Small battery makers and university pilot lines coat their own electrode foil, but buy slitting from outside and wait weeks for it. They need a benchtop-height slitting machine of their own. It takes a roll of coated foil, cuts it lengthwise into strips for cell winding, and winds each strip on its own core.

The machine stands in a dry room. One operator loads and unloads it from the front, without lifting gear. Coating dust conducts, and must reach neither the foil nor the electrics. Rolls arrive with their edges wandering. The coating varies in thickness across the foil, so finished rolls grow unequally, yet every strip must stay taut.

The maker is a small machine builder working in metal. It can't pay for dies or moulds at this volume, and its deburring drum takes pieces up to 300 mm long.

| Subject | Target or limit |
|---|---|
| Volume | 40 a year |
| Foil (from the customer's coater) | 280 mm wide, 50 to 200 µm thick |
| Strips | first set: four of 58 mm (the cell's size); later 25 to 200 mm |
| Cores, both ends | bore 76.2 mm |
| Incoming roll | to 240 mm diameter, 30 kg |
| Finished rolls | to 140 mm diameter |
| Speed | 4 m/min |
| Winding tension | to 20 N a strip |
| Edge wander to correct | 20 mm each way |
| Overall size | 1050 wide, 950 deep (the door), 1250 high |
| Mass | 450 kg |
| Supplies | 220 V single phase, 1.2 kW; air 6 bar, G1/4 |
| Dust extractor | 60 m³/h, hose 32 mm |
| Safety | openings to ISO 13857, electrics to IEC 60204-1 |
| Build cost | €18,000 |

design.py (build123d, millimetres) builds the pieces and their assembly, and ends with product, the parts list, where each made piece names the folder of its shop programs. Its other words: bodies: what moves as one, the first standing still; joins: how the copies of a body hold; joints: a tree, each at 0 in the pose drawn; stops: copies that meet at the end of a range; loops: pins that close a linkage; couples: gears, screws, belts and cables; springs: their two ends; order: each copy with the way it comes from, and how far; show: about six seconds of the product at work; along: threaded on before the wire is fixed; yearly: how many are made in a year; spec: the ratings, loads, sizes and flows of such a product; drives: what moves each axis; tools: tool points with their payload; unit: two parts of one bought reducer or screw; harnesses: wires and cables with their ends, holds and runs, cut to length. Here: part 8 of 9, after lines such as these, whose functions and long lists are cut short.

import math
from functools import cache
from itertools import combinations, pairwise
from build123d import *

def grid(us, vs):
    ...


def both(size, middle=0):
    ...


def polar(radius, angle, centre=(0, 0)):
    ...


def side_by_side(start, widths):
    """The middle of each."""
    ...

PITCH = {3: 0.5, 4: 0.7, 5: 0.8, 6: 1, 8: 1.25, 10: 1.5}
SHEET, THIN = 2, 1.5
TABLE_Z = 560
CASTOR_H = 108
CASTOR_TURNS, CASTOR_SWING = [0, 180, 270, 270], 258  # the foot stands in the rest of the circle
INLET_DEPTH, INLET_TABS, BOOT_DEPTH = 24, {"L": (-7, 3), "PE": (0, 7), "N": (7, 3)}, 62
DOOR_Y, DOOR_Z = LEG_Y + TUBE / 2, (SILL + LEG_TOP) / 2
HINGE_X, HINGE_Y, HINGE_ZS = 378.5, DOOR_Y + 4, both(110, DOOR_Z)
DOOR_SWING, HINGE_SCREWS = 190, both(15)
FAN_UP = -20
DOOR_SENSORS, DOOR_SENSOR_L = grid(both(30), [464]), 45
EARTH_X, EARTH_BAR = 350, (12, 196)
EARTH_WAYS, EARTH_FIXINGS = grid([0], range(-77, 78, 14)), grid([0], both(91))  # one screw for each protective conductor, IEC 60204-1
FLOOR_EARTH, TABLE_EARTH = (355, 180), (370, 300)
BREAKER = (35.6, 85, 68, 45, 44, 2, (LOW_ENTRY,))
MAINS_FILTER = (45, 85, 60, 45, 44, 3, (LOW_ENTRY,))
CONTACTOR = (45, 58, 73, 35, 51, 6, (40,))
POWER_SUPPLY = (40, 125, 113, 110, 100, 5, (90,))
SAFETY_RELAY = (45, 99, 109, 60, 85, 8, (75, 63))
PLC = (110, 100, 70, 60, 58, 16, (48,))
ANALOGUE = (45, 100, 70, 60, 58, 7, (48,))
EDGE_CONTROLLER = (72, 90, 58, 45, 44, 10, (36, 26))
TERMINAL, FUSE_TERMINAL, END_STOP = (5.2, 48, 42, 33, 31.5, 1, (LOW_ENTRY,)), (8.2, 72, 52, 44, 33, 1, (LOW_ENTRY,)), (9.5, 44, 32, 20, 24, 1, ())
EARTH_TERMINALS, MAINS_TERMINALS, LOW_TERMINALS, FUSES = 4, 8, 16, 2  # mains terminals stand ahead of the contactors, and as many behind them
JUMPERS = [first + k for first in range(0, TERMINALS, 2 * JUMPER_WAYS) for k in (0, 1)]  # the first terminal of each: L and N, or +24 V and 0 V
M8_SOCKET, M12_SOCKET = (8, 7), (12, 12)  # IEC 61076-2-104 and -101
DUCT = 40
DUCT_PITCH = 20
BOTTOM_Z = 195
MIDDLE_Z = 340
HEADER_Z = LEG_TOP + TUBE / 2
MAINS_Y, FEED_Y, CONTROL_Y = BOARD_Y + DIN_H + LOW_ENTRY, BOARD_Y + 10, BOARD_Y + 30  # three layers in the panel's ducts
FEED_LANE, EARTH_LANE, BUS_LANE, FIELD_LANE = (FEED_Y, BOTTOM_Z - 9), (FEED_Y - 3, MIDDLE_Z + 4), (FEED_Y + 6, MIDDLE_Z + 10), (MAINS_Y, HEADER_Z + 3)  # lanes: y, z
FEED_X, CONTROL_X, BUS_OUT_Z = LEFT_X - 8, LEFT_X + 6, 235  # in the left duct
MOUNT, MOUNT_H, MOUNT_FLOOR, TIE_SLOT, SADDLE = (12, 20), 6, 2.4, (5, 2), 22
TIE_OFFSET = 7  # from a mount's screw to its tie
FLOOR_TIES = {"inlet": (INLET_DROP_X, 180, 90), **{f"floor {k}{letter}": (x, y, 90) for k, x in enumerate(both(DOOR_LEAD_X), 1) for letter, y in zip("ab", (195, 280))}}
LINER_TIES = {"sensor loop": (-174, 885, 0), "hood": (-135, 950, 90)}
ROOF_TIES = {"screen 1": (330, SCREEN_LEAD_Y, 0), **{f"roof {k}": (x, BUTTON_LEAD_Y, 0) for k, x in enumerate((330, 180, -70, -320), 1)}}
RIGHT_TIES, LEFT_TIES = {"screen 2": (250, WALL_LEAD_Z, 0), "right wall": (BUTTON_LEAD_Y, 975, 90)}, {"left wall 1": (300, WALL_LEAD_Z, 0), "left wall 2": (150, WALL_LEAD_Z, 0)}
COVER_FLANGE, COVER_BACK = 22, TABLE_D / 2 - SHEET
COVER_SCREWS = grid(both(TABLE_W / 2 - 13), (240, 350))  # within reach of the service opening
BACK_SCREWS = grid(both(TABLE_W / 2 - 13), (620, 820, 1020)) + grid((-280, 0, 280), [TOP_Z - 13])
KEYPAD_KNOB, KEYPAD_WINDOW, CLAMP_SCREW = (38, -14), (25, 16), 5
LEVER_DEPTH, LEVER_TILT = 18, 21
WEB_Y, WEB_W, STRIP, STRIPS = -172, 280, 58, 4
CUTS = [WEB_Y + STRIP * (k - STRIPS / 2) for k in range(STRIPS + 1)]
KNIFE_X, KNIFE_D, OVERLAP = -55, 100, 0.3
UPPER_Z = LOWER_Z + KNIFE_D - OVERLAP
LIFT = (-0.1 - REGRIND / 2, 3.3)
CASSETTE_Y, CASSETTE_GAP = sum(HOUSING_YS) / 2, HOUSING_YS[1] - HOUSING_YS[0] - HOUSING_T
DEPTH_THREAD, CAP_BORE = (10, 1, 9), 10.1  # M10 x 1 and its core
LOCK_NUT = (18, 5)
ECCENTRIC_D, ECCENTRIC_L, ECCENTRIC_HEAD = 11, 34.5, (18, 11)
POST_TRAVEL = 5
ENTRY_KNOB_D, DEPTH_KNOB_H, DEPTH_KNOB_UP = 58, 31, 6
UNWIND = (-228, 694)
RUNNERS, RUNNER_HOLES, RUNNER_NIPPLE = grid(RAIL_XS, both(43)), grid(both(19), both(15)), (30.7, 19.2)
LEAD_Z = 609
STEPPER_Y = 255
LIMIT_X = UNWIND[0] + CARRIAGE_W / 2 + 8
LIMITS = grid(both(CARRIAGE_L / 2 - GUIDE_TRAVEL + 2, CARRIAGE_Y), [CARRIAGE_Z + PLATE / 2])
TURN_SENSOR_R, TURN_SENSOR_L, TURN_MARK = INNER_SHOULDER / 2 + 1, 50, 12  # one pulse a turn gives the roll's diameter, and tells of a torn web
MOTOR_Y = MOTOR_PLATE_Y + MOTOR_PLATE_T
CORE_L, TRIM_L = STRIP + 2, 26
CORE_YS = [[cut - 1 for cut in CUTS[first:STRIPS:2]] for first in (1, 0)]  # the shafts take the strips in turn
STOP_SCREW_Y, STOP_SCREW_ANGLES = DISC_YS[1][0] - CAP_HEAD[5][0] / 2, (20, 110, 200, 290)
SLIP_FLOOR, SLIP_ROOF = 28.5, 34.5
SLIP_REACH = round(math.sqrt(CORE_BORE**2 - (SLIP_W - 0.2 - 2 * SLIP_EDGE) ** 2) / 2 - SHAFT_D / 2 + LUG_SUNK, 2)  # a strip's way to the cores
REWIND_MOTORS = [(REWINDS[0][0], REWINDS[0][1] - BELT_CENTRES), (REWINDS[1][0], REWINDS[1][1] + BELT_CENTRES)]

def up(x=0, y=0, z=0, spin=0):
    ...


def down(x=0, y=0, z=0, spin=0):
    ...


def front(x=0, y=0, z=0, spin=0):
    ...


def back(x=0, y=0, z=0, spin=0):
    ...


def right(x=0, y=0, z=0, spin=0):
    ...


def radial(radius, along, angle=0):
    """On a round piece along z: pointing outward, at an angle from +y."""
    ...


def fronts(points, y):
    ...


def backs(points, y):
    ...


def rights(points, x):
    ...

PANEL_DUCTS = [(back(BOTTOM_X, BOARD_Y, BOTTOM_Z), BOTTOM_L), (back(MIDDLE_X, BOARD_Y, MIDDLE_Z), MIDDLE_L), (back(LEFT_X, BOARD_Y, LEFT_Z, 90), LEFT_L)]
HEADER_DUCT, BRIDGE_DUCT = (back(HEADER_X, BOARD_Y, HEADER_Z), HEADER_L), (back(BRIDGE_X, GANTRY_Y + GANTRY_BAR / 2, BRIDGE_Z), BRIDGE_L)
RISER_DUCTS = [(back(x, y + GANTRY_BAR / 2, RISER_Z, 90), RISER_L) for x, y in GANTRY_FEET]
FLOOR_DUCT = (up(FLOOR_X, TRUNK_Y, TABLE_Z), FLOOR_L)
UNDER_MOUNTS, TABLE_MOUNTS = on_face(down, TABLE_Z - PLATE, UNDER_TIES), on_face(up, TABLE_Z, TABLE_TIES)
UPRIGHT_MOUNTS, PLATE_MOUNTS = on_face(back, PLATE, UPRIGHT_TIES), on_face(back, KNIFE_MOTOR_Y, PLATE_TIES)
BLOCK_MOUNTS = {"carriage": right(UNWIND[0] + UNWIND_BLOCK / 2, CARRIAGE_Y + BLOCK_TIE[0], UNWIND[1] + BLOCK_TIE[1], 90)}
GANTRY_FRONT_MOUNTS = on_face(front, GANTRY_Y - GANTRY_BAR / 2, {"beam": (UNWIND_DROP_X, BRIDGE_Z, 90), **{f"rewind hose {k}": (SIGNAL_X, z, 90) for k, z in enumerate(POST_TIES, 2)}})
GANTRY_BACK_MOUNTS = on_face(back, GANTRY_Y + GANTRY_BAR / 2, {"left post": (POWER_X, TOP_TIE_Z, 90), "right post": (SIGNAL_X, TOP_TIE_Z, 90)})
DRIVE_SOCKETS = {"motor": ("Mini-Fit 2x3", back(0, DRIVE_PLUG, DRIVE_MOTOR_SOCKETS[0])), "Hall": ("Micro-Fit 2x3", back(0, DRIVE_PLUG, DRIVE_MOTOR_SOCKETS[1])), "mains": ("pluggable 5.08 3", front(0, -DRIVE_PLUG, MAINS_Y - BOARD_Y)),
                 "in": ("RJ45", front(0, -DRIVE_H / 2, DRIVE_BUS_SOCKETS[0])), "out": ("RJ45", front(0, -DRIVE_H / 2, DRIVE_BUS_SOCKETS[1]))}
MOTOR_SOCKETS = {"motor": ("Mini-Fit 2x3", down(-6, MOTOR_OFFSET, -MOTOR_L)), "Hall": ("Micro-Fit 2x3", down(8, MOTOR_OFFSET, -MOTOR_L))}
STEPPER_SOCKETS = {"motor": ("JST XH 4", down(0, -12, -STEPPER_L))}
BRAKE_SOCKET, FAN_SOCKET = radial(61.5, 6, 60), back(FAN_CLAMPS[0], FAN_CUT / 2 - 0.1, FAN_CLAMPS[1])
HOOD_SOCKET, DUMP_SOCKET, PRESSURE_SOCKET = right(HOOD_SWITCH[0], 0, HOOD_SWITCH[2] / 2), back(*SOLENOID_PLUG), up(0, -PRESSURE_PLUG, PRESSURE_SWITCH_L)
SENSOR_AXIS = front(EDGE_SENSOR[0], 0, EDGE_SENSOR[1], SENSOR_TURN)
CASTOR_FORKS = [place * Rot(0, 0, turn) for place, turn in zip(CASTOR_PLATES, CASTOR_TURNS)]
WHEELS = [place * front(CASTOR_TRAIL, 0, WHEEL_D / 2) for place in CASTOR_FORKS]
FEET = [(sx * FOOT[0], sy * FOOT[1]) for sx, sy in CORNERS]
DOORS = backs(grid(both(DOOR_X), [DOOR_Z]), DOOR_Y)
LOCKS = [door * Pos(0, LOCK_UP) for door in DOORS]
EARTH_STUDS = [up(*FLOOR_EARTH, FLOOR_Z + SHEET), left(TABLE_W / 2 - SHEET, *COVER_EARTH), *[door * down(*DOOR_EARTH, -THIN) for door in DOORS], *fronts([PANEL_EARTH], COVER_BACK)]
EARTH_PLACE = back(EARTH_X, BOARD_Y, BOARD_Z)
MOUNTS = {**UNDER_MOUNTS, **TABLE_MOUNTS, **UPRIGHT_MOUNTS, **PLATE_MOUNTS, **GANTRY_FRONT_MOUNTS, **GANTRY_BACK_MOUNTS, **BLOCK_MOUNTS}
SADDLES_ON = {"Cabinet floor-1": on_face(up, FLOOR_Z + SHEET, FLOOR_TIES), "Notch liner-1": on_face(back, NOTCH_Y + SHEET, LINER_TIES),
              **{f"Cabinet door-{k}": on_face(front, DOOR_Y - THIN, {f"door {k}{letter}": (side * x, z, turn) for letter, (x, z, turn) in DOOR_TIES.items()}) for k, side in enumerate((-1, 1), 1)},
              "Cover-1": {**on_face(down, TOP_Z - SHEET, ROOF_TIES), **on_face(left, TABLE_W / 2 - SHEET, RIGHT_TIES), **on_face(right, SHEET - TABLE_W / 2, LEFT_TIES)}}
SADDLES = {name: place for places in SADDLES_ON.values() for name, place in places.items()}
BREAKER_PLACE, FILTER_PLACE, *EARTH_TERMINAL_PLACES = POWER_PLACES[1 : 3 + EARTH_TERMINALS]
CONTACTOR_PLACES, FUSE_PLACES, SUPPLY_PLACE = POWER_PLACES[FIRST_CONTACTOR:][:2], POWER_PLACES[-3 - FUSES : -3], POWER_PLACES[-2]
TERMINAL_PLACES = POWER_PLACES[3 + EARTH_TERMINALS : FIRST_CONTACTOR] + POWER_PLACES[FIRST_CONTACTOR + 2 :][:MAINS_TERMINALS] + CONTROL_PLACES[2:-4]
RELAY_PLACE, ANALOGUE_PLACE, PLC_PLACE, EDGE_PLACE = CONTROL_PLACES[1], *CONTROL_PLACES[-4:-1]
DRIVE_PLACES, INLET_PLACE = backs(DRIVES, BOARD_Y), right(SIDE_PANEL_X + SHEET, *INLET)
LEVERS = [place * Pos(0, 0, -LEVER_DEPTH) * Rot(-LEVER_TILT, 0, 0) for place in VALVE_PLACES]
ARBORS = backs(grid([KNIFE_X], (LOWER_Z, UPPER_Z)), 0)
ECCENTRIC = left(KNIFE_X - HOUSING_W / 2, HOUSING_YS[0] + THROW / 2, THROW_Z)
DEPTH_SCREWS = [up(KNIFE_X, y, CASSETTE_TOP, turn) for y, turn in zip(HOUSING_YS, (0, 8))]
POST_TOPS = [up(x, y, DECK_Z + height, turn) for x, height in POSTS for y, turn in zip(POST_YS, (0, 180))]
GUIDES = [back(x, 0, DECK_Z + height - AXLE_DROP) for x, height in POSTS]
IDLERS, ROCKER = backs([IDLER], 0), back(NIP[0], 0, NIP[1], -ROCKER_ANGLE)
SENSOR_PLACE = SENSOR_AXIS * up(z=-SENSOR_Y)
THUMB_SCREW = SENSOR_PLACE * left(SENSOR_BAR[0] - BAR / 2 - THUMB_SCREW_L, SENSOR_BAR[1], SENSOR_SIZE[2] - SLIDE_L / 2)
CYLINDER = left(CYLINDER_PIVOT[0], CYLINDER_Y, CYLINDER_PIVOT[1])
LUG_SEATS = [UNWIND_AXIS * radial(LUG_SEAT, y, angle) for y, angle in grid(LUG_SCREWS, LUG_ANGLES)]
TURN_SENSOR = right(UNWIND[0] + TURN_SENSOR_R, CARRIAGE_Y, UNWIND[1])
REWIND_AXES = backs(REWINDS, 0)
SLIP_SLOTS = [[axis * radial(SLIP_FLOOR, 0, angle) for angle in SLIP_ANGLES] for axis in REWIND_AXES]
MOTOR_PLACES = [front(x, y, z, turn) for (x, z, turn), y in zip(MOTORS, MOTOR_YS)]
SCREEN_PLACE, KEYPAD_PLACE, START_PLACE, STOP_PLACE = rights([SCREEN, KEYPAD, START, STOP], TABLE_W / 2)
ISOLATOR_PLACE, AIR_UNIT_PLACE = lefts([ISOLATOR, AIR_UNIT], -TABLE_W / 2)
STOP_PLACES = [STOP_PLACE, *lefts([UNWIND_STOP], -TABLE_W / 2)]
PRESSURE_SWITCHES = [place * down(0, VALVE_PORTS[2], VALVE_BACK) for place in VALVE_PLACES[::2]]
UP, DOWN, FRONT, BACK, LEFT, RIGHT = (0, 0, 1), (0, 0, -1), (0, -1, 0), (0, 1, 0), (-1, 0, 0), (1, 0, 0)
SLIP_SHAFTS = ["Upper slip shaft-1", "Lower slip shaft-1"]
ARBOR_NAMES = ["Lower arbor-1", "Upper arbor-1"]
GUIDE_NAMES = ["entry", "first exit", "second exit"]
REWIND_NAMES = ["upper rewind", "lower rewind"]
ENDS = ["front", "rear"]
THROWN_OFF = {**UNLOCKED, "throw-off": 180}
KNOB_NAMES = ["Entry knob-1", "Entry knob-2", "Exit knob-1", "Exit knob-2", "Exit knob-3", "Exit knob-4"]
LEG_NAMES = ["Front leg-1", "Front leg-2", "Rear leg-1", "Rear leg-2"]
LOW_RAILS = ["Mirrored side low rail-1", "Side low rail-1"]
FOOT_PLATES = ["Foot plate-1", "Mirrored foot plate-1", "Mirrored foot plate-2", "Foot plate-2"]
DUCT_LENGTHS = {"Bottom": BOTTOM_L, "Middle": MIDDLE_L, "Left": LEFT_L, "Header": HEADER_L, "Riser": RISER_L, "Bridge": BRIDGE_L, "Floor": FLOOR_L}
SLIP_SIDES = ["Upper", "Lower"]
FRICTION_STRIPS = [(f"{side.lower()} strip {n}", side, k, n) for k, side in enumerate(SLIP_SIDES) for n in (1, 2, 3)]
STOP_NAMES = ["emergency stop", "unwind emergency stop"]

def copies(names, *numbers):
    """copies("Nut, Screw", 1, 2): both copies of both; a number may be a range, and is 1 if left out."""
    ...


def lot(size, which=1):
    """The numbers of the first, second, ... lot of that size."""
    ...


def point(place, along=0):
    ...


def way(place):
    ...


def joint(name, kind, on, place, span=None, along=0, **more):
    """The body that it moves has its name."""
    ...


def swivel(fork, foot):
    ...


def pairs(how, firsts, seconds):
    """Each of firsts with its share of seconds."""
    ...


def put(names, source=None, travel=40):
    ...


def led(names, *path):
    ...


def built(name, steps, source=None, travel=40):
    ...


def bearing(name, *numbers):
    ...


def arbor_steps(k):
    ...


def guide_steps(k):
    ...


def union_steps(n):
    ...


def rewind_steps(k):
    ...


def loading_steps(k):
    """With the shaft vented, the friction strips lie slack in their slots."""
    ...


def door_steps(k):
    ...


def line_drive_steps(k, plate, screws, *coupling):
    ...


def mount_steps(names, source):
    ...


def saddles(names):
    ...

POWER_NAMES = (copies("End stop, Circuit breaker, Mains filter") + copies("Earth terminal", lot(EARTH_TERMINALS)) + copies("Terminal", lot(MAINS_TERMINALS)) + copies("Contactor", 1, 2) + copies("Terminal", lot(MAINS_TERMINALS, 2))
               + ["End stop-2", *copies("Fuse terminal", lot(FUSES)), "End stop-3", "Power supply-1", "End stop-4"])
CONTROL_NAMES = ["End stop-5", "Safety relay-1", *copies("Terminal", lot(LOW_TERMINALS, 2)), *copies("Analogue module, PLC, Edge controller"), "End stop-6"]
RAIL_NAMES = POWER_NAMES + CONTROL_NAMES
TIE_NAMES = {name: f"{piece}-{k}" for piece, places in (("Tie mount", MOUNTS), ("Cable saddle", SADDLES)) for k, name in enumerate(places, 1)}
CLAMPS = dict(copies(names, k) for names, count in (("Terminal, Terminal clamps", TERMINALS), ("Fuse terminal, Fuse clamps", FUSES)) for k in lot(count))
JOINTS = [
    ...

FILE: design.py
    joint("nip roller", "hinge", "nip rocker", ROCKER, along=WEB_Y),
    joint("nip cylinder", "hinge", "frame", CYLINDER * right()),
    joint("nip rod", "slide", "nip cylinder", CYLINDER),
    joint("lower arbor", "hinge", "frame", ARBORS[0], along=WEB_Y),
    joint("knife lift", "slide", "frame", up(KNIFE_X, CASSETTE_Y, UPPER_Z), LIFT, after=THROWN_OFF),
    joint("throw-off", "hinge", "frame", ECCENTRIC * down(), (0, 180), ECCENTRIC_L / 2),
    joint("knife shift", "slide", "knife lift", ARBORS[1], along=CASSETTE_Y),
    joint("upper arbor", "hinge", "knife shift", ARBORS[1], along=WEB_Y),
    joint("front depth knob", "hinge", "frame", DEPTH_SCREWS[0] * down(), [round(360 * v) for v in LIFT], after=THROWN_OFF, holds_by=["Depth lock nut-1", "Housing cap-1"]),
    joint("rear depth knob", "hinge", "frame", DEPTH_SCREWS[1] * down(), holds_by=["Depth lock nut-2", "Housing cap-2"]),
    *[joint(f"{end} depth lock", "screw", f"{end} depth knob", place, (0, 360 * (DEPTH_KNOB_UP - LOCK_NUT[1]) / DEPTH_THREAD[1]), pitch=DEPTH_THREAD[1]) for end, place in zip(ENDS, DEPTH_SCREWS)],
    *[item for k, name in enumerate(GUIDE_NAMES) for item in (
        joint(f"{name} height", "slide", "frame", up(*point(GUIDES[k], WEB_Y)), both(POST_TRAVEL)),
        joint(f"{name} roller", "hinge", f"{name} height", GUIDES[k], along=WEB_Y),
        joint(f"{name} front knob", "hinge", "frame", POST_TOPS[2 * k] * down(), both(360 * POST_TRAVEL / PITCH[6])),
        joint(f"{name} rear knob", "hinge", "frame", POST_TOPS[2 * k + 1] * down()))],
    *[joint(name, "hinge", "frame", axis) for name, axis in zip(REWIND_NAMES, REWIND_AXES)],
    *[joint(name, "slide", REWIND_NAMES[k], SLIP_SLOTS[k][n - 1] * Pos(0, WEB_Y), (0, SLIP_REACH), SLIP_ROOF - SLIP_FLOOR, holds_by="load") for name, _, k, n in FRICTION_STRIPS],
    *[joint(f"core {2 * k + n}", "hinge", REWIND_NAMES[k], REWIND_AXES[k], along=y + CORE_L / 2) for k, ys in enumerate(CORE_YS) for n, y in enumerate(ys, 1)],
    *[joint(f"{name} motor", "hinge", "frame", axis) for name, axis in zip(REWIND_NAMES, backs(REWIND_MOTORS, MOTOR_Y))],
    *[joint(f"valve lever {k}", "hinge", "frame", place * right(), (0, 2 * LEVER_TILT), holds_by=copies("Valve body, Valve lever", k)) for k, place in enumerate(LEVERS, 1)],
    *[joint(f"door {k}", "hinge", "frame", place, (0, DOOR_SWING), after={f"lock {k}": 90}) for k, place in enumerate((up(-HINGE_X, HINGE_Y, DOOR_Z), down(HINGE_X, HINGE_Y, DOOR_Z)), 1)],
    *[joint(f"lock {k}", "hinge", f"door {k}", place, (0, 90), holds_by=copies("Lock body, Lock plug", k)) for k, place in enumerate(LOCKS, 1)],
    *[joint(f"castor {k}", "hinge", "frame", place, swivel(place, foot), CASTOR_H - 6) for k, (place, foot) in enumerate(zip(CASTOR_FORKS, FEET), 1)],
    *[joint(f"castor wheel {k}", "hinge", f"castor {k}", place) for k, place in enumerate(WHEELS, 1)],
    joint("isolator", "hinge", "frame", ISOLATOR_PLACE, (0, 90), holds_by=copies("Isolator plate, Isolator handle")),
    joint("tension knob", "hinge", "frame", KEYPAD_PLACE * Pos(*KEYPAD_KNOB)),
    joint("start", "slide", "frame", START_PLACE, (-4, 0)),
    *[joint(name, "slide", "frame", place, (-4, 0), holds_by=copies("Emergency stop bezel, Emergency stop button", k)) for k, (name, place) in enumerate(zip(STOP_NAMES, STOP_PLACES), 1)],  # each latches, and a twist frees it
]

JOINS = [
    *[[a, b, "weld"] for a in copies("Long top rail", 1, 2) + ["Cross top rail-1"] for b in copies("Side top rail", 1, 2)],
    *pairs("weld", LEG_NAMES, copies("Long top rail", 1, 2)),
    *pairs("weld", LEG_NAMES[::2] + LEG_NAMES[1::2], copies("Side top rail", 1, 2)),
    *pairs("weld", LEG_NAMES[::2] + LEG_NAMES[1::2], LOW_RAILS),
    *pairs("weld", LOW_RAILS, ["Cross low rail-1"]),
    *pairs("weld", LOW_RAILS + LEG_NAMES[2:], ["Rear low rail-1"]),
    *pairs("weld", FOOT_PLATES, LEG_NAMES[:2] + LOW_RAILS),
    *pairs("weld", copies("Table pad", lot(6)), copies("Long top rail", 1, 2) + ["Cross top rail-1"]),
    *pairs("weld", LEG_NAMES[::2] + LEG_NAMES[1::2], copies("Left panel, Right panel")),  # the sheets are stitch-welded, with sealer between the stitches
    *pairs("weld", copies("Cross top rail, Cross low rail") + copies("Panel boss", lot(4)), ["Partition-1"]),
    *pairs("weld", copies("Cross low rail, Rear low rail") + LOW_RAILS, ["Cabinet floor-1"]),
    *pairs("weld", copies("Door strip, Sill strip") + copies("Jamb strip", 1, 2), ["Long top rail-2", "Rear low rail-1"] + LEG_NAMES[2:]),
    *pairs("weld", copies("Door leaf", lot(4)), copies("Cabinet door", 1, 2)),
    *[[a, b, "weld"] for a in copies("Pedestal side", 1, 2) + ["Pedestal front-1"] for b in copies("Pedestal base, Pedestal top")],
    *pairs("weld", copies("Earth stud", lot(5)), copies("Cabinet floor, Cover") + copies("Cabinet door", 1, 2) + ["Service panel-1"]),
    ["Pipe flange-1", "Dust pipe-1", "weld"],
    *pairs("weld", copies("Hood stud", 1, 2), ["Knife hood-1"]),
    *pairs("snap", copies("Filter fan, Outlet filter"), copies("Cabinet door", 1, 2)),
    *pairs("snap", copies("Mains inlet, Air grommet, Liner grommet, Cable bush, Sensor bush"), copies("Right panel, Cover, Notch liner, Upright, Upright")),
    *pairs("snap", copies("Cable entry", 1, 2), ["Table-1"]),
    *[[f"{name} duct lid-{k}", f"{name} duct-{k}", "snap"] for name in DUCT_LENGTHS for k in lot(1 + (name == "Riser"))],
    *pairs("snap", copies("Bottom duct lid, Header duct lid", 2), copies("Bottom duct, Header duct")),
    *pairs("snap", POWER_NAMES, ["DIN rail-1"]),
    *pairs("press", copies("Terminal jumper", lot(len(JUMPERS))), [f"Terminal clamps-{k + 1}" for k in JUMPERS]),  # sprung pins, plugged in by hand
    *pairs("snap", CONTROL_NAMES, ["DIN rail-2"]),
    ["Inlet boot-1", "Mains inlet-1", "press"],
    *pairs("glue", copies("Door seal, Mullion seal, Table seal, Rear table seal"), copies("Door strip, Mullion, Cross top rail") + ["Long top rail-2"]),
    *[[saddle, sheet, "glue"] for sheet, places in SADDLES_ON.items() for saddle in saddles(places)],
    *pairs("clamp", copies("Panel clamp", lot(4)), copies("Touch panel, Tension controller")),
    *pairs("glue", copies("Touch screen, Tension display"), copies("Touch panel, Tension controller")),
    *pairs("snap", copies("Shaft circlip", lot(3)), ARBOR_NAMES + ["Pull shaft-1"]),
    *pairs("snap", copies("Unwind circlip", 1, 2), ["Unwind block-1"]),
    ["Cartridge circlip-1", "Rear cartridge-1", "snap"],
    ["Idler circlip-1", "Idler axle-1", "snap"],
    *pairs("snap", copies("Guide circlip", lot(6)), copies("Guide axle", lot(3))),
    *pairs("press", copies("Clinch nut", lot(len(BACK_SCREWS) + 2)), ["Cover-1"]),
    *pairs("crimp", copies("Rivet nut", lot(8)), LEG_NAMES[2:]),
    *pairs("crimp", copies("Rivet nut", 9, 10), ["Cross top rail-1"]),
    *pairs("press", copies("Dowel", 5, 6), ["Table-1"]),
    *pairs("press", copies("Dowel", 7, 8), ["Upright-1"]),
    *pairs("press", copies("Dowel", lot(4)), ["Deck-1"]),
    *pairs("press", copies("Guard nut", lot(4)), ["Infeed guard-1"]),
    *pairs("press", copies("Wiper felt", lot(len(CUTS))), ["Wiper bar-1"]),
    *pairs("press", copies("Depth knob", 1, 2), copies("Depth screw", 1, 2)),  # its spring clip grips the flat, and it pulls off by hand
    ["Hood window-1", "Knife hood-1", "glue"],
    *pairs("press", copies("Knife pin", lot(len(CUTS))), copies("Knife holder", lot(len(CUTS)))),
    *pairs("press", copies("Overlap stop", 1, 2), copies("Lower block", 1, 2)),
    *pairs("press", copies("Eccentric pin, Eccentric lever"), ["Eccentric-1"]),
    *pairs("press", copies("Stop pin", lot(4)), copies("Knife housing, Sensor bar")),
    *pairs("press", copies("Post knob pin", lot(6), lot(6)), copies("Post screw", lot(6)) + KNOB_NAMES),
    *pairs("press", copies("Nip pin", 1, 2, 1, 2), copies("Nip arm, Nip lever, Nip shaft, Nip shaft")),
    *pairs("press", copies("Nip bush", 1, 2), ["Nip boss-1"]),
    *pairs("press", copies("Nip shaft, Nip axle"), ["Nip arm-1"]),
    ["Rocker pin-1", "Nip axle-1", "press"],
    *pairs("press", copies("Nip bearing outer, Nip cap", 1, 2), ["Nip roller-1"]),
    *pairs("press", copies("Blanking plug", lot(3)) + copies("Pressure switch", 1, 2), copies("Valve body", 2, 3, 4, 1, 3)),  # the port's collet grips it
    # Seats for inner rings (k5), bushes (H7) and keys (P9) are drawn at their nominal size
    *pairs("press", copies("Fixed bearing inner", lot(4)), ARBOR_NAMES),
    *[join for name in ("Hub key", "Stack key") for join in pairs("press", copies(name, 1, 2), ARBOR_NAMES)],
    *[join for name in ("Guide bearing outer", "Guide cap") for join in pairs("press", copies(name, lot(6)), copies("Guide roller", lot(3)))],
    *pairs("press", copies("Idler bearing outer, Idler root bearing outer, Idler cap"), ["Idler roller-1"]),
    ["Idler axle-1", "Idler foot-1", "press"],
    *pairs("press", copies("Pull bearing inner", 1, 2) + copies("Hub key", 3, 4), ["Pull shaft-1"]),
    ["Pull bearing outer-1", "Outboard bracket-1", "press"],
    *pairs("press", copies("Pull hub", 1, 2), ["Pull tube-1"]),
    ["Pull rubber-1", "Pull tube-1", "glue"],
    ["Tail key-1", "Pull shaft-1", "press"],
    *pairs("press", copies("Unwind bearing inner", 1, 2), ["Air shaft-1"]),
    *pairs("press", ["Tail key-2"] + copies("Bladder", lot(3)), ["Air shaft-1"]),
    *pairs("press", copies("Rewind bearing inner", lot(4)), SLIP_SHAFTS),
    *[join for k, shaft in enumerate(SLIP_SHAFTS, 1) for join in pairs("press", copies(f"{SLIP_SIDES[k - 1]} bladder", lot(3)) + [f"Hub key-{k + 4}"], [shaft])],
]

# Set screws, the ring nut, the winding shafts' caps and the screws in what turns go in with thread locker.
ORDER = [
    # the stand is welded and coated
    put("Long top rail-1"), put("Side top rail-1", LEFT), put("Side top rail-2", RIGHT), put("Long top rail-2", BACK), put("Cross top rail-1", UP, 60), put(copies("Table pad", lot(6)), UP),
    put(LEG_NAMES, DOWN), put(LOW_RAILS, DOWN, 60), put(copies("Cross low rail, Rear low rail"), DOWN, 60), put("Cabinet floor-1", DOWN, 60),
    put(FOOT_PLATES, DOWN), *built("partition", [put("Partition-1"), put(copies("Panel boss", lot(4)), BACK)], LEFT, 860),
    put("Left panel-1", LEFT), put("Right panel-1", RIGHT), put(copies("Door strip, Sill strip"), BACK), put(copies("Jamb strip", 1, 2), BACK), led("Earth stud-1", (0, 0, 40), (0, 300, 0)),
    put(copies("Castor plate, Castor fork, Castor wheel", lot(4)), DOWN), *[led(copies("Castor bolt", lot(4, k)), (0, 0, -20), (*polar(120, turn), 0), (0, 0, -100)) for k, turn in enumerate(CASTOR_TURNS, 1)],
    *[step for k in lot(4) for step in built(f"foot {k}", [put(copies("Levelling foot, Foot pad", k)), put(f"Foot nut-{k}", UP)], DOWN)],
    put(copies("Rivet nut", lot(10)), BACK), put(saddles(FLOOR_TIES), UP),
    put("Header duct-1", UP, 50), put(copies("Header duct screw", 1, 2), BACK, 60), put(copies("Table seal, Rear table seal"), UP),
    # the control panel is wired and tested on the bench
    *built("control panel", [
        put("Mounting plate-1"), put("Earth bar-1", BACK), put(copies("Bar screw", 6, 7), BACK), put(copies("Earth nut", 6, 7), FRONT),
        put(copies("DIN rail", 1, 2) + copies("Motor drive", lot(4)) + copies("Bottom duct, Middle duct"), BACK), put("Left duct-1", BACK, 50),
        put(copies("Button screw", lot(6, 3)) + copies("Drive screw", lot(8)) + copies("Duct screw", lot(7)) + copies("Earth screw", range(2, len(EARTH_WAYS) + 2)), BACK, 60),
        *[put(names + [CLAMPS[name] for name in names if name in CLAMPS], BACK, 130) for names in (RAIL_NAMES[::2], RAIL_NAMES[1::2])], put(copies("Terminal jumper", lot(len(JUMPERS))), BACK)], BACK, 380),
    put(copies("Mounting plate screw", lot(4)), BACK),
    {"group": "mullion", "steps": [put("Mullion-1"), put(copies("Door sensor", 1, 2), BACK, 50), put(copies("Door sensor nut", 1, 2), FRONT), put(copies("Door sensor nut", 3, 4), BACK)]},
    led("@mullion", (0, -50, 0), (0, 0, 420)), put(copies("Mullion screw", lot(4)), FRONT),
    # table, upright and pedestal
    *built("table with upright", [
        put("Table-1"), put(copies("Dowel", 5, 6), UP), put("Upright-1", UP), put(copies("Brace", 1, 2), BACK), put(copies("Upright screw", lot(10)), DOWN), put(copies("Upright screw", range(11, 15)), FRONT),
        *mount_steps(UNDER_MOUNTS, DOWN), *mount_steps(UPRIGHT_MOUNTS, BACK), put("Cable bush-1", BACK)], UP, 60),
    put(copies("Table screw", lot(6)) + ["Lifting hole plug-1"], UP), put("Notch liner-1", BACK), put(copies("Button screw", lot(4)) + ["Liner grommet-1", *saddles(LINER_TIES)], BACK),
    put(copies("Standoff", lot(12)) + copies("Short standoff", lot(4)) + ["Cylinder post-1"], BACK), put(copies("Standoff screw", lot(17)), FRONT),
    *built("pedestal", [put("Pedestal base-1"), put(copies("Pedestal side", 1, 2), UP), put("Pedestal front-1", FRONT), put("Pedestal top-1", UP)], FRONT), put(copies("Pedestal screw", lot(4)), DOWN),
    # unwind
    put("Felt ring-1", BACK), put("Felt retainer-1", BACK), put(copies("Button screw", lot(4, 3)), BACK), put(copies("Line clip", lot(3)), BACK), put(copies("Button screw", lot(3, 7)), BACK),
    put(copies("Guide rail", 1, 2) + copies("Runner block, Runner nipple", lot(4)), UP), put(copies("Rail screw", 1, 2, 7, 8), UP),
    {**put(copies("Rail screw", 3, 4, 5, 6), UP), "aside": {name: [0, math.copysign(25, y), 0] for k, (_, y) in enumerate(RUNNERS, 1) for name in copies("Runner block, Runner nipple", k)}}, put("Guide stop-1", UP), put("Guide stop screw-1", UP, 50),
    *built("carriage", [put("Unwind block-1"), put("Unwind circlip-2", FRONT), put(bearing("Unwind", 1), FRONT), put("Unwind circlip-1", FRONT), put("Unwind spacer-1", BACK, 150),
                        put("Carriage-1", DOWN), put(copies("Unwind block screw", lot(4)), DOWN), put("Lead nut-1", BACK), put(copies("Lead nut screw", lot(4)), BACK)], BACK, 250),
    put(copies("Runner screw", lot(16)), UP, 25), put("Guide stop-2", UP), put("Guide stop screw-2", UP, 50),
    *built("idler", [put("Idler roller-1"), put(bearing("Idler root"), BACK), put("Idler axle-1", FRONT, 390), put(bearing("Idler"), FRONT), put("Idler circlip-1", FRONT), put("Idler cap-1", FRONT), put("Idler foot-1", BACK, 50),
                     put("Idler arm-1", BACK), put(copies("Idler screw, Tram set screw", lot(3)), BACK, 50)], BACK, 400), put(copies("Idler arm screw", 1, 2), UP, 50),
    *built("guide drive", [put("Stepper bracket-1"), put(copies("Guide motor, Lead screw"), BACK, 110), put(copies("Stepper screw", lot(4)), FRONT)], BACK, 110),
    *built("limit switches", [put("Limit bracket-1"), put(copies("Proximity switch", 1, 2), RIGHT), put(copies("Proximity switch nut", 1, 2), LEFT), put(copies("Proximity switch nut", 3, 4), RIGHT)], RIGHT),
    put(copies("Bracket foot screw", lot(4)), UP, 20), *mount_steps(TABLE_MOUNTS, UP),
    *built("air shaft", [put("Air shaft-1"), put(copies("Bladder", lot(3)), FRONT, 300), put(copies("Lug", lot(3)), FRONT, 300), put("Air shaft cap-1", FRONT), put("Tail key-2", UP),
                         *[put(copies(name, lot(2, k)), way(LUG_SEATS[2 * k - 1]), 25) for k in lot(3) for name in ("Lug spring", "Lug screw")]], FRONT, 300),  # a puller on the spacer draws it into the front bearing
    put(bearing("Unwind", 2), BACK, 110), put("Winder tab washer-3", BACK, 100), put("Winder nut-3", BACK, 100), put(copies("Brake stator, Brake rotor"), BACK, 80), put(copies("Brake screw", lot(4)), BACK, 80), *union_steps(1),
    *built("turn sensor", [put("Turn sensor-1"), put("Proximity switch nut-5", RIGHT)], RIGHT, 50), *mount_steps(BLOCK_MOUNTS, RIGHT),
    # nip, edge sensor and pull roller
    *built("nip boss", [put("Nip boss-1"), put("Nip bush-1", FRONT), put("Nip bush-2", BACK)], BACK), put(copies("Nip boss screw", lot(3)), BACK),
    *built("nip arm", [put("Nip arm-1"), put("Nip shaft-1", BACK), put("Nip pin-1", UP),
                       *built("nip roller", [put("Nip rocker-1"), put(bearing("Nip", 2), BACK), put("Nip cap-2", BACK), put("Nip axle-1", BACK, 320), put("Rocker pin-1", way(ROCKER * right())),
                                             put("Nip roller-1", FRONT, 320), put(bearing("Nip", 1), FRONT), put("Nip cap-1", FRONT)], FRONT)], FRONT, 180),
    put("Nip spacer-1", BACK, 100), *built("nip lever", [put("Nip lever-1"), put(copies("Nip cylinder, Nip cylinder rod"), DOWN, 22), put("Fork pin-1", BACK), put("Fork pin clip-1", DOWN, 20)], BACK),
    put("Nip pin-2", LEFT), put("Shoulder screw-1", BACK),
    *built("edge sensor", [put("Sensor slide-1"), put("Edge sensor-1", way(SENSOR_AXIS * front())), put(copies("Edge sensor screw", 1, 2), way(SENSOR_AXIS * back())), put("Sensor bar-1", FRONT, 60),
                           put(copies("Stop pin", 3, 4) + ["Thumb screw-1"], way(THUMB_SCREW))], FRONT), put("Bar screw-5", BACK), put("Sensor bush-1", BACK, 20),
    put(bearing("Pull", 2), BACK), put("Bearing cup-1", BACK), put(copies("Cup screw", lot(4)), BACK),
    *built("pull roller", [put("Pull tube-1"), put("Pull hub-1", FRONT), put("Pull hub-2", BACK), put("Pull rubber-1", FRONT, 320),
                           *built("pull shaft", [put("Pull shaft-1"), put(copies("Hub key", 3, 4), UP)], FRONT, 440), put("Hub set screw-1", RIGHT, 20), put("Hub set screw-2", LEFT, 20)], FRONT, 100),
    put("Shaft circlip-3", BACK, 80), put(copies("Bracket bar", lot(4)), FRONT), put(copies("Bar screw", lot(4)), BACK),
    *built("outboard bracket", [put("Outboard bracket-1"), put(bearing("Pull", 1), FRONT)], FRONT), put(copies("Bracket screw", lot(4)), FRONT),
    *built("nip guard", [put("Nip bar-1"), put("Nip guard-1", DOWN)], RIGHT), put(copies("Nip guard screw", lot(3)), DOWN),
    put("Tail key-1", UP, 15), put("Driven hub-1", BACK), put("Coupling set screw-1", RIGHT, 25),
    *line_drive_steps(1, "Pull motor plate-1", lot(4), put("Motor hub-1", FRONT), put("Coupling set screw-2", RIGHT, 25), put("Coupling spider-1", FRONT)),
    # the cassette is built on a clean bench, and slides into its coupling
    *line_drive_steps(2, "Knife motor plate-1", lot(4, 4), put("Drive hub-1", FRONT), put("Hub set screw-3", RIGHT, 25), put("Cross disc-1", FRONT)), put(copies("Dowel", 7, 8), FRONT),
    *built("cassette", [
        put("Deck-1"), put(copies("Dowel", lot(4)), UP), put(copies("Knife housing", 1, 2), UP), put(copies("Housing screw", lot(4)), DOWN), put(copies("Tie bar", 1, 2), UP, 60), put("Tie bar-3", RIGHT),
        put(copies("Tie screw", lot(3)), FRONT), put(copies("Tie screw", lot(3, 2)), BACK), put("Hood switch-1", LEFT), put(copies("Hood switch screw", 1, 2), LEFT),
        *built("lower arbor", arbor_steps(1), UP, 220), put(copies("Block set screw", 1, 2), RIGHT), put(copies("Block spring", lot(4)), UP, 140),
        *built("upper arbor", arbor_steps(2), UP, 120),  # it is lowered with its cartridges drawn forward, and pushed home after
        put(copies("Depth screw", 1, 2), UP), put(copies("Housing cap", 1, 2), UP, 50), put(copies("Cap screw", lot(4)), UP), put(copies("Depth lock nut", 1, 2), UP),
        *built("infeed guard", [put("Infeed guard-1"), put(copies("Guard nut", 1, 2), UP), put(copies("Guard nut", 3, 4), RIGHT)], LEFT), put(copies("Guard screw", 1, 2), DOWN),
        *built("wiper", [put("Wiper bar-1"), put(copies("Wiper felt", lot(len(CUTS))), RIGHT)], LEFT), put(copies("Wiper screw", 1, 2), LEFT),
        put("Outfeed guard-1", RIGHT), put(copies("Outfeed guard screw", 1, 2), BACK, 15), put(copies("Outfeed guard screw", 3, 4), FRONT, 15),
        *guide_steps(1), *guide_steps(3), *guide_steps(2),
        put(copies("Stop pin", 1, 2), LEFT), *built("eccentric", [put("Eccentric-1"), put("Eccentric pin-1", RIGHT), put("Eccentric lever-1", DOWN)], LEFT, 50), put("Eccentric screw-1", FRONT),
        put("Gear cover-1", FRONT, 50), put(copies("Gear cover screw", 1, 2), DOWN),
        *built("knife hood", [put("Knife hood-1"), put(copies("Hood stud", 1, 2), LEFT), put("Hood window-1", DOWN, 130), put("Hood magnet-1", LEFT), put(copies("Hood stud nut", 1, 2), LEFT)], UP, 130),
        put(copies("Hood screw", 1, 2), LEFT), put(copies("Hood screw", 3, 4), RIGHT, 20), put(copies("Depth knob", 1, 2), UP),
        put("Dust tray-1", DOWN), put(copies("Button screw", lot(4, 2)), DOWN)], FRONT, 420),
    put(copies("Deck screw", lot(3)), UP, 25), *built("dust pipe", [put("Dust pipe-1"), put("Pipe flange-1", BACK, 320)], BACK, 200), put(copies("Pipe screw", 1, 2), BACK),

    # rewinds
    *rewind_steps(1), *rewind_steps(2), *loading_steps(1), *loading_steps(2),
    put("End disc-1", FRONT), put("End disc set screw-1", LEFT, 15), *[put(f"Disc stop screw-{k}", way(back() * radial(0, 0, angle)), 15) for k, angle in enumerate(STOP_SCREW_ANGLES, 1)],
    # air parts and cabinet
    *built("manifold", [put("Manifold-1"), put(copies("Nip dump valve, Check valve") + copies("Branch fitting", 1, 2), UP), put("Main elbow-1", LEFT)], UP), put(copies("Manifold screw", 1, 2), UP, 50), put(copies("Slip regulator", 1, 2), UP), put(copies("Regulator screw", lot(4)), UP),
    *built("gantry", [put("Gantry beam-1"), put(copies("Gantry post", 1, 2), BACK), put("Beam screw-1", LEFT), put("Beam screw-2", RIGHT), put("Tie arm-1", RIGHT), put("Beam screw-3", LEFT),
                      put(copies("Riser duct", 1, 2), BACK), put("Bridge duct-1", BACK, 50),
                      put(copies("Gantry duct screw", lot(7)), BACK, 60), *mount_steps(GANTRY_FRONT_MOUNTS, FRONT), *mount_steps(GANTRY_BACK_MOUNTS, BACK)], UP, 15), led(copies("Gantry screw", 1, 2), (0, 0, -110), (0, 150, 0)),
    put("Floor duct-1", UP), put(copies("Duct screw", 8, 9), UP, 60), *mount_steps(PLATE_MOUNTS, BACK),
    put("Mains inlet-1", RIGHT), put(["Earth nut-1", "Earth screw-1"], UP),
    # harnesses and hoses are laid, and go down through the table's bare holes; each valve is plugged in front of its cut-out, and pushed home
    *[step for k in lot(4) for step in built(f"valve {k}", [put(copies("Valve body, Valve gate, Valve lever, Lever tip", k)), put(f"Valve plate-{k}", FRONT), put(copies("Valve screw", lot(2, k)), FRONT),
                                                              put(f"Silencer-{2 * k - 1}", UP), put(f"Silencer-{2 * k}", DOWN), *[put(f"Blanking plug-{k - 1}", BACK)] * (k > 1), *[put(f"Pressure switch-{(k + 1) // 2}", BACK)] * (k % 2)], FRONT, 110)],
    put(copies("Valve plate screw", lot(16)), FRONT),
    # the grommets are closed round the bundles, and the ducts shut
    led("Inlet boot-1", (-60, 0, 0), (0, 200, 0)), led(copies("Cable entry", 1, 2), (0, 0, -110), (0, 150, 0)),
    *[led(name, (0, 140, 0), (dx, 0, dz), (0, 220, 0)) for name, dx, dz in (
        ("Bottom duct lid-1", 70, 20), ("Bottom duct lid-2", 0, 20), ("Middle duct lid-1", 90, 0), ("Header duct lid-1", 0, -100), ("Header duct lid-2", 130, -100))],
    put("Bridge duct lid-1", BACK, 20), put(copies("Riser duct lid", 1, 2) + ["Left duct lid-1"], BACK), put("Floor duct lid-1", UP), put("Door seal-1", BACK), put("Mullion seal-1", BACK),
    *door_steps(1), *door_steps(2), put(copies("Filter fan, Outlet filter"), BACK, 70),
    # cover and controls
    put(copies("Cover stud", 1, 2), UP, 15),
    *built("cover", [
        put("Cover-1"), put(copies("Clinch nut", lot(9)), FRONT, 420), led(copies("Clinch nut", 10, 11), (10, 0, 0), (0, -420, 0)), put("Earth stud-2", LEFT), put("Earth nut-2", LEFT),
        put(copies("Touch panel, Touch screen, Tension controller, Tension display, Tension knob, Start bezel, Start button, Emergency stop bezel, Emergency stop button"), RIGHT, 60),
        put(copies("Panel clamp", 1, 3), UP, 4), put(copies("Panel clamp", 2, 4), DOWN, 4), put(copies("Panel clamp screw", lot(4)) + copies("Start contacts, Emergency stop contacts"), LEFT, 100),
        put(copies("Isolator plate, Isolator handle, Air service unit, Air grommet"), LEFT), put(copies("Emergency stop bezel, Emergency stop button", 2), LEFT), put(["Isolator switch-1", "Emergency stop contacts-2"], RIGHT),
        put(saddles(ROOF_TIES), DOWN), put(saddles(RIGHT_TIES), LEFT), put(saddles(LEFT_TIES), RIGHT), put(copies("Air unit screw", 1, 2), LEFT), put("Main fitting-1", FRONT)], BACK, 420),
    *[led(f"Cover screw-{k}", (0, 0, 15), (0, COVER_BACK - 20 - y, 0), (math.copysign(30, -x), 0, 0), (0, 80, 0)) for k, (x, y) in enumerate(COVER_SCREWS, 1)],
    *built("service panel", [put("Service panel-1"), put("Earth stud-5", FRONT), put("Earth nut-5", FRONT)], BACK, 60), put(copies("Service panel screw", lot(9)), BACK),
]

# Wiring
# Supplies
#   220 V single phase, 4.5 A: fused inlet X0 > isolator Q0 > breaker F1 (C6) > filter Z1 > terminals X1 > contactors K1 and K2 in series > terminals X2 > drives U1 to U4; from X1 also supply G1, fan M6 and tension controller A6.
#   24 V, 5 A from G1, its 0 V earthed. Through fuse F2 and terminals X3 (1.6 A): safety relay A1, PLC A2, analogue module A3, touch panel A5, slip regulators and sensors. Through fuse F3 and both contactors (2 A): edge controller A4.
#   0 to 24 V, 0.8 A from A6: powder brake Y1, which holds the roll after a stop.
#   Air, 6 bar, at the service unit's G1/4 port > manifold > lever valves V1 (nip), V2 (upper rewind), V3 (unwind), V4 (lower rewind); the valves vent through silencers.
#   V1 is fed through the solenoid dump valve Y2, so a stop lets the nip fall open; V3 through the check valve, so the roll stays gripped if the air fails.
# Loads
#   Pull, knife, upper and lower rewind gearmotors M1 to M4, 120 W each: U1 to U4, a screened motor cable and a screened Hall cable each. The drives hang on the PLC's RS-485 bus.
#   Guide stepper M5, edge sensor B1 and proximity switches B2 and B3: A4, which the PLC tells to guide, hold or centre.
#   Emergency stops S2 and S3 in series, door sensors B7 and B8, hood switch B9 (four pairs of safe inputs), start button S1 and the contactors' mirror contacts: A1, which holds K1, K2 and Y2, and reports to the PLC.
#   Pressure switches B5 (nip) and B6 (unwind), and the actual values of slip regulators Y3 and Y4: PLC, which stops the line, and only jogs it, unless all four have pressure.
#   A5, turn sensor B4 and the set value of A6: PLC. Y3 and Y4: A3.
#   Earth: inlet > earth bar PE; from its own screw there, one lead each to the four drives, the earth terminals XE, a screw in the table, and studs on stand, cover, service panel and both doors, whose faces are kept bare of paint.
#   Screens end on the FE clamps of their units, which the rail earths; those of the motor cables at both ends.
#   Before the cover slides off, plug pairs X5 and X6, the plugs of A6, the cables of Q0, the cover's earth and the main hose are undone through the service opening.


def socket(copy, by, place, along=0, **more):
    """The place points the way that the wires leave, and the pins lie along its x."""
    return {"on": copy, "by": by, "at": point(place, along), "out": way(place), "row": way(place * right()), **more}


def plugs(tag, copy, place, table, **more):
    return {f"{tag} {name}": socket(copy, plug, place * mouth, **more) for name, (plug, mouth) in table.items()}


def plug_pair(tag, by, place, first, second, **more):
    """In line, between two harnesses; the second leaves the way that the place points."""
    return {f"{tag} {half}": {"by": by, "at": point(place), "out": way(place * side), "mates": f"{other}.{tag} {mate}", **more} for half, mate, side, other in (("socket", "plug", down(), second), ("plug", "socket", up(), first))}


def lug(copy, face, out, **more):
    return {"on": copy, "by": "ring M5", "at": point(face), "out": [round(v, 4) for v in out], "row": way(face), **more}


def jacket_end(x, lane):
    return {"by": "strip", **fork((x, *lane), RIGHT)}


def fork(place, along):
    return {"at": list(place), "along": [round(v, 4) for v in along]}


def tied(name, d, aside=0, **more):
    """A bundle of that diameter on a tie mount or saddle."""
    place = {**MOUNTS, **SADDLES}[name]
    return {"tie": TIE_NAMES[name], "at": point(place * Pos(TIE_OFFSET * (name in MOUNTS), aside), MOUNT_H + d / 2), "along": way(place * right()), **more}


def clamps(tag, copy, place, device, top, bottom):
    """The screw clamps of a device on a rail, named from the left, tier after tier."""
    (width, height, *_, ways, tiers), (x, y, z) = device, point(place)
    mouths = grid(side_by_side(x - width / 2, [width / ways] * ways), tiers)
    return {f"{tag}:{pin}": {"on": copy, "by": "ferrule", "at": [round(u, 2), y + v, z + side * height / 2], "out": [0, 0, side]} for side, pins in ((1, top), (-1, bottom)) for pin, (u, v) in zip(pins.split(), mouths) if pin != "-"}


def ferrules(tag, *pins):
    """One end for neighbouring clamps."""
    mouths = {pin: RAIL_CLAMPS[f"{tag}:{pin}"]["at"] for pin in pins}
    return {**RAIL_CLAMPS[f"{tag}:{pins[0]}"], "at": [round(sum(v) / len(pins), 2) for v in zip(*mouths.values())], "pins": mouths}


def beside(station, dx=0, dy=0, dz=0, **own):
    """A corner so far from an end or a hold, or in line with it at its own x, y or z."""
    return tuple(own.get(axis, v + d) for axis, v, d in zip("xyz", (WIRE_ENDS.get(station) or HOLDS[station])["at"], (dx, dy, dz)))


def cable(kind, d, start, end, *cores):
    """Cores are (net, pin at the start, pin at the end, colour, amps); from a jacket's end a core goes on to the clamp that it names."""
    return {"kind": kind, "d": d, "from": start, "to": end, **({"cores": [list(core) for core in cores]} if cores else {})}


def hose(start, end, d=6):
    return cable(f"PU hose {d}x{HOSE_BORE[d]}", d, start, end)


def stripped_cores(cables):
    """The wires that go on from the jackets' ends; each core is named there by its far end."""
    wires = []
    for line in cables:
        for core in line.get("cores", []):
            net, clamp, pin, colour, amps = core
            if clamp in RAIL_CLAMPS:
                core[1] = f"{line['to']}/{pin}"
                wires.append([net, clamp, f"{line['from']}.{core[1]}", f"{line['kind'].split()[0].split('x')[-1]} mm2 {colour}", amps])
    return wires


def duct_z(clamp):
    return min((BOTTOM_Z, MIDDLE_Z, HEADER_Z), key=lambda z: abs(z - beside(clamp)[2]))


def into_duct(clamp, *lane):
    """From a clamp through the nearest slot to a lane (y, z); where a duct stands close, its fingers are broken out."""
    (x, y, z), side = beside(clamp), RAIL_CLAMPS[clamp]["out"][2]
    if clamp.startswith(("F", "Z")):
        return [clamp, (x, *lane)]
    slot = DUCT_PITCH * round(x / DUCT_PITCH)
    return [clamp, (slot, round(min(y, CONTROL_Y) + (x - slot) / 2, 2), duct_z(clamp) - side * (DUCT / 2 + SLOT_LEAD)), (slot, *lane)]


def ducted(wires, lanes):
    """The ways of single wires on the panel: from clamp to clamp, each in a lane of its own, or to the fork or jacket's end where they join others."""
    lanes = iter(lanes)
    for a, b in (sorted(wire[1:3], key=lambda pin: pin not in RAIL_CLAMPS) for wire in wires):
        if b in RAIL_CLAMPS:
            y, shift = next(lanes)
            yield list(dict.fromkeys([*into_duct(a, y, duct_z(a) + shift), *reversed(into_duct(b, y, duct_z(a) + shift))]))
        elif a in RAIL_CLAMPS and not b.startswith("PE"):
            end = b.split(".")[0]
            meeting = end if WIRE_ENDS[end]["by"] == "strip" else f"{end} fork"
            yield [*into_duct(a, *beside(meeting)[1:]), meeting]


def trunk(place, neighbours):
    """The way of the straightest pair of the runs that meet there."""
    ways = [(Vector(neighbour) - Vector(place)).normalized() for neighbour in neighbours]
    return max((a - b for a, b in combinations(ways, 2)), key=abs).normalized()


def duct_round(corners):
    """The duct in which most of a run lies."""
    steps = [([u + (v - u) * (k + 0.5) / 8 for u, v in zip(a, b)], math.dist(a, b)) for a, b in pairwise(corners) for k in range(8)]
    for name, box in DUCT_BOXES.items():
        if sum(length for p, length in steps if all(min(ends) <= v <= max(ends) for v, *ends in zip(p, *box))) > 0.55 * sum(length for _, length in steps):
            return {"in": name}
    return {}


def harness(name, after, dressed=(), free=(), wires=(), cables=(), lanes=(), **cover):
    """Dressed ways are bent by hand along their ends, holds and corners, and branch where they meet. Free runs hang at their cut length."""
    wires, known = [*wires, *stripped_cores(cables)], {**WIRE_ENDS, **HOLDS}
    spot = lambda station: beside(station) if station in known else station
    ways = [[station if isinstance(station, str) else tuple(round(v, 2) for v in station) for station in line] for line in dressed]
    links, stretches, done = {}, [*ducted(wires, lanes)], set()
    for a, b in (pair for line in ways for pair in pairwise(line)):
        links.setdefault(a, {})[b] = links.setdefault(b, {})[a] = True
    stops = [station for station in links if station in known or len(links[station]) > 2]
    names = {station: f"breakout {k}" for k, station in enumerate((station for station in stops if station not in known), 1)}
    breakouts = {name: fork(station, trunk(station, map(spot, links[station]))) for station, name in names.items()}
    for line in ([start, onward] for start in stops for onward in links[start]):
        if tuple(line) not in done:
            while line[-1] not in stops:
                line += [station for station in links[line[-1]] if station != line[-2]]
            done.add((line[-1], line[-2]))
            stretches.append(line)
    runs = [{"via": [names.get(station, station) for station in line], "dressed": True, **duct_round([*map(spot, line)]), **cover} for line in stretches]
    runs += [run if isinstance(run, dict) else {"via": run} for run in free]
    used = dict.fromkeys(station for run in runs for station in run["via"] if isinstance(station, str))
    return {"name": name, "after": after, "ends": {n: WIRE_ENDS[n] for n in used if n in WIRE_ENDS}, "holds": {**{n: HOLDS[n] for n in used if n in HOLDS}, **breakouts}, "runs": runs,
            "wires": [[f"{entry}.1" if entry in RAIL_CLAMPS else entry for entry in wire] for wire in wires], "cables": list(cables)}


HOSE_BORE, DOOR_LOOP = {6: 4, 8: 5.5}, 350
SLOT_LEAD = 5  # a wire runs straight so far before a duct's slot
LINE, NEUTRAL, EARTH, BOND = "1.5 mm2 black", "1.5 mm2 blue", "1.5 mm2 green-yellow", "2.5 mm2 flex green-yellow"
PLUS, MINUS, CONTROL = "0.75 mm2 red", "0.75 mm2 white", "0.5 mm2 violet"
ON_BENCH, IN_FRAME, DOORS_ON, COVER_FITTED, COVER_ON = "Terminal jumper-1", "Earth nut-1", "Filter fan-1", "Main fitting-1", "Cover screw-4"  # the steps after which it is wired
LABEL = "marker sleeve, and a length that reaches only its own socket"
DUCT_BOXES = {name: [point(place * Pos(side * length / 2, side * DUCT / 2), DUCT * (side > 0)) for side in (-1, 1)]
              for name, (place, length) in zip(copies("Bottom duct, Middle duct, Left duct, Header duct, Bridge duct, Floor duct") + copies("Riser duct", 1, 2), [*PANEL_DUCTS, HEADER_DUCT, BRIDGE_DUCT, FLOOR_DUCT, *RISER_DUCTS])}

# A terminal's upper clamp is a, its lower one b; odd ones carry L or +24 V, even ones N or 0 V
TERMINAL_TAGS = [(tag, k) for tag, count in (("X1", MAINS_TERMINALS), ("X2", MAINS_TERMINALS), ("X3", LOW_TERMINALS)) for k in lot(count)]
RAIL_CLAMPS = {name: clamp for device in (
    ("F1", "Circuit breaker-1", BREAKER_PLACE, BREAKER, "1 3", "2 4"),
    ("Z1", "Mains filter-1", FILTER_PLACE, MAINS_FILTER, "L' N' PE", "L N"),
    *[(f"K{k}", f"Contactor-{k}", place, CONTACTOR, "1 3 5 21 A1 A2", "2 4 6 22") for k, place in enumerate(CONTACTOR_PLACES, 1)],
    *[(f"F{k + 1}", f"Fuse clamps-{k}", place, FUSE_TERMINAL, "2", "1") for k, place in enumerate(FUSE_PLACES, 1)],
    *[("XE", f"Earth terminal-{k}", place, TERMINAL, f"{k}a", f"{k}b") for k, place in enumerate(EARTH_TERMINAL_PLACES, 1)],
    *[(tag, f"Terminal clamps-{n}", place, TERMINAL, f"{k}a", f"{k}b") for n, ((tag, k), place) in enumerate(zip(TERMINAL_TAGS, TERMINAL_PLACES), 1)],
    ("G1", "Power supply-1", SUPPLY_PLACE, POWER_SUPPLY, "+1 +2 -1 -2 -3", "- L N PE"),
    ("A1", "Safety relay-1", RELAY_PLACE, SAFETY_RELAY, "T1 I1 T2 I2 T5 I9 O3 - T3 I3 T4 I4 I5 I6 I7 I8", "A1 A2 O1 O2 O5 T6 I10"),
    ("A2", "PLC-1", PLC_PLACE, PLC, "I1 I2 I3 - - - - - - AO AG FE1 A1 B1 FE2", "L+ M FE 1L 1M - A2 B2 SG - - I4 I5 Q1 Q2"),
    ("A3", "Analogue module-1", ANALOGUE_PLACE, ANALOGUE, "- AO1 AI1 FE1 AO2 AI2 FE2", "- L+ M"),
    ("A4", "Edge controller-1", EDGE_PLACE, EDGE_CONTROLLER, "A+ A- B+ B- S+ S S- FE - - F+ F F- - - R+ R R-", "L+ M GO CE ER"),
) for name, clamp in clamps(*device).items()}

LUG_SLANTS = [((2, 3, 4, 5, 6, 1), -1, -1), ([7], -1, 1), ((8, 9), 1, -1), ((12, 11, 10), 1, 1)]  # the earth bar's lugs, counted from below, point left or right and down or up
WIRE_ENDS = {
    # cabinet
    **RAIL_CLAMPS,
    "X0": socket("Mains inlet-1", "spade 4.8", INLET_PLACE * down(0, INLET_TABS["L"][1], -INLET_DEPTH), pins={pin: point(INLET_PLACE * Pos(*INLET_TABS[pin]), -INLET_DEPTH) for pin in "LN"}),
    "X0 earth": socket("Mains inlet-1", "spade 4.8", INLET_PLACE * down(*INLET_TABS["PE"], -INLET_DEPTH)),
    **{f"PE{k}": lug(f"Earth screw-{k + 1}", EARTH_PLACE * up(*EARTH_WAYS[k - 1], EARTH_BAR[0]), Vector(side, 0, rise).normalized()) for lugs, side, rise in LUG_SLANTS for k in lugs},
    "G1 mains": ferrules("G1", "L", "N", "PE"), "G1 plus": ferrules("G1", "+1", "+2"), "G1 minus": ferrules("G1", "-1", "-2", "-3"), "F2 in": ferrules("F2", "1"), "F3 in": ferrules("F3", "1"),
    **{name: end for k, place in enumerate(DRIVE_PLACES, 1) for name, end in plugs(f"U{k}", f"Motor drive-{k}", place, DRIVE_SOCKETS, keyed=LABEL).items()},
    "M6": socket("Filter fan-1", "ferrule", DOORS[0] * Pos(0, FAN_UP) * FAN_SOCKET, pitch=5, after=DOORS_ON),
    **{f"B{k + 6}": socket(f"Door sensor-{k}", "M12 4", place, DOOR_SENSOR_L, keyed=LABEL) for k, place in enumerate(fronts(DOOR_SENSORS, DOOR_Y - 2 * THIN), 1)},
    "F1 in": ferrules("F1", "1", "3"), "F1 jacket": {"by": "strip", **fork((FEED_X, FEED_Y, MIDDLE_Z + 100), UP)}, "X1 jackets": jacket_end(10, FEED_LANE), "bus jacket": jacket_end(150, BUS_LANE),
    **{f"{tag} jackets": jacket_end(x, FIELD_LANE) for tag, x in (("A4", 295), ("A2", 240), ("A3", 160), ("A1", 40))},
    # earth studs
    "stand": lug("Earth stud-1", EARTH_STUDS[0] * up(z=THIN), FRONT), "table": lug("Earth screw-1", up(*TABLE_EARTH, TABLE_Z), LEFT),
    "cover": lug("Earth stud-2", EARTH_STUDS[1] * up(z=THIN), DOWN, after=COVER_ON), "service panel": lug("Earth stud-5", EARTH_STUDS[4] * up(z=THIN), DOWN),
    **{f"door {k}": lug(f"Earth stud-{k + 2}", EARTH_STUDS[k + 1] * up(z=THIN), out, after=DOORS_ON) for k, out in enumerate((LEFT, RIGHT), 1)},
    # above the table
    **{name: end for k, (copy, place) in enumerate(zip(copies("Line gearmotor, Rewind gearmotor", 1, 2), MOTOR_PLACES), 1) for name, end in plugs(f"M{k}", copy, place, MOTOR_SOCKETS, keyed=LABEL).items()},
    **plugs("M5", "Guide motor-1", front(UNWIND[0], STEPPER_Y, LEAD_Z), STEPPER_SOCKETS),
    "B1": socket("Edge sensor-1", "lead", SENSOR_PLACE * down()), **plug_pair("X4", "M8 4", up(-151, 21, 690), "Signals", "Edge sensor", after=IN_FRAME, keyed=LABEL),
    **{f"B{k + 1}": socket(f"Proximity switch-{k}", "M8 3", place, 30, keyed=LABEL) for k, place in enumerate(rights(LIMITS, LIMIT_X - 7), 1)},
    "B4": socket("Turn sensor-1", "M8 3", TURN_SENSOR, TURN_SENSOR_L, keyed=LABEL),
    **{f"B{k + 4}": socket(f"Pressure switch-{k}", "M8 3", place * PRESSURE_SOCKET, M8_SOCKET[1], keyed="marker sleeve") for k, place in enumerate(PRESSURE_SWITCHES, 1)},
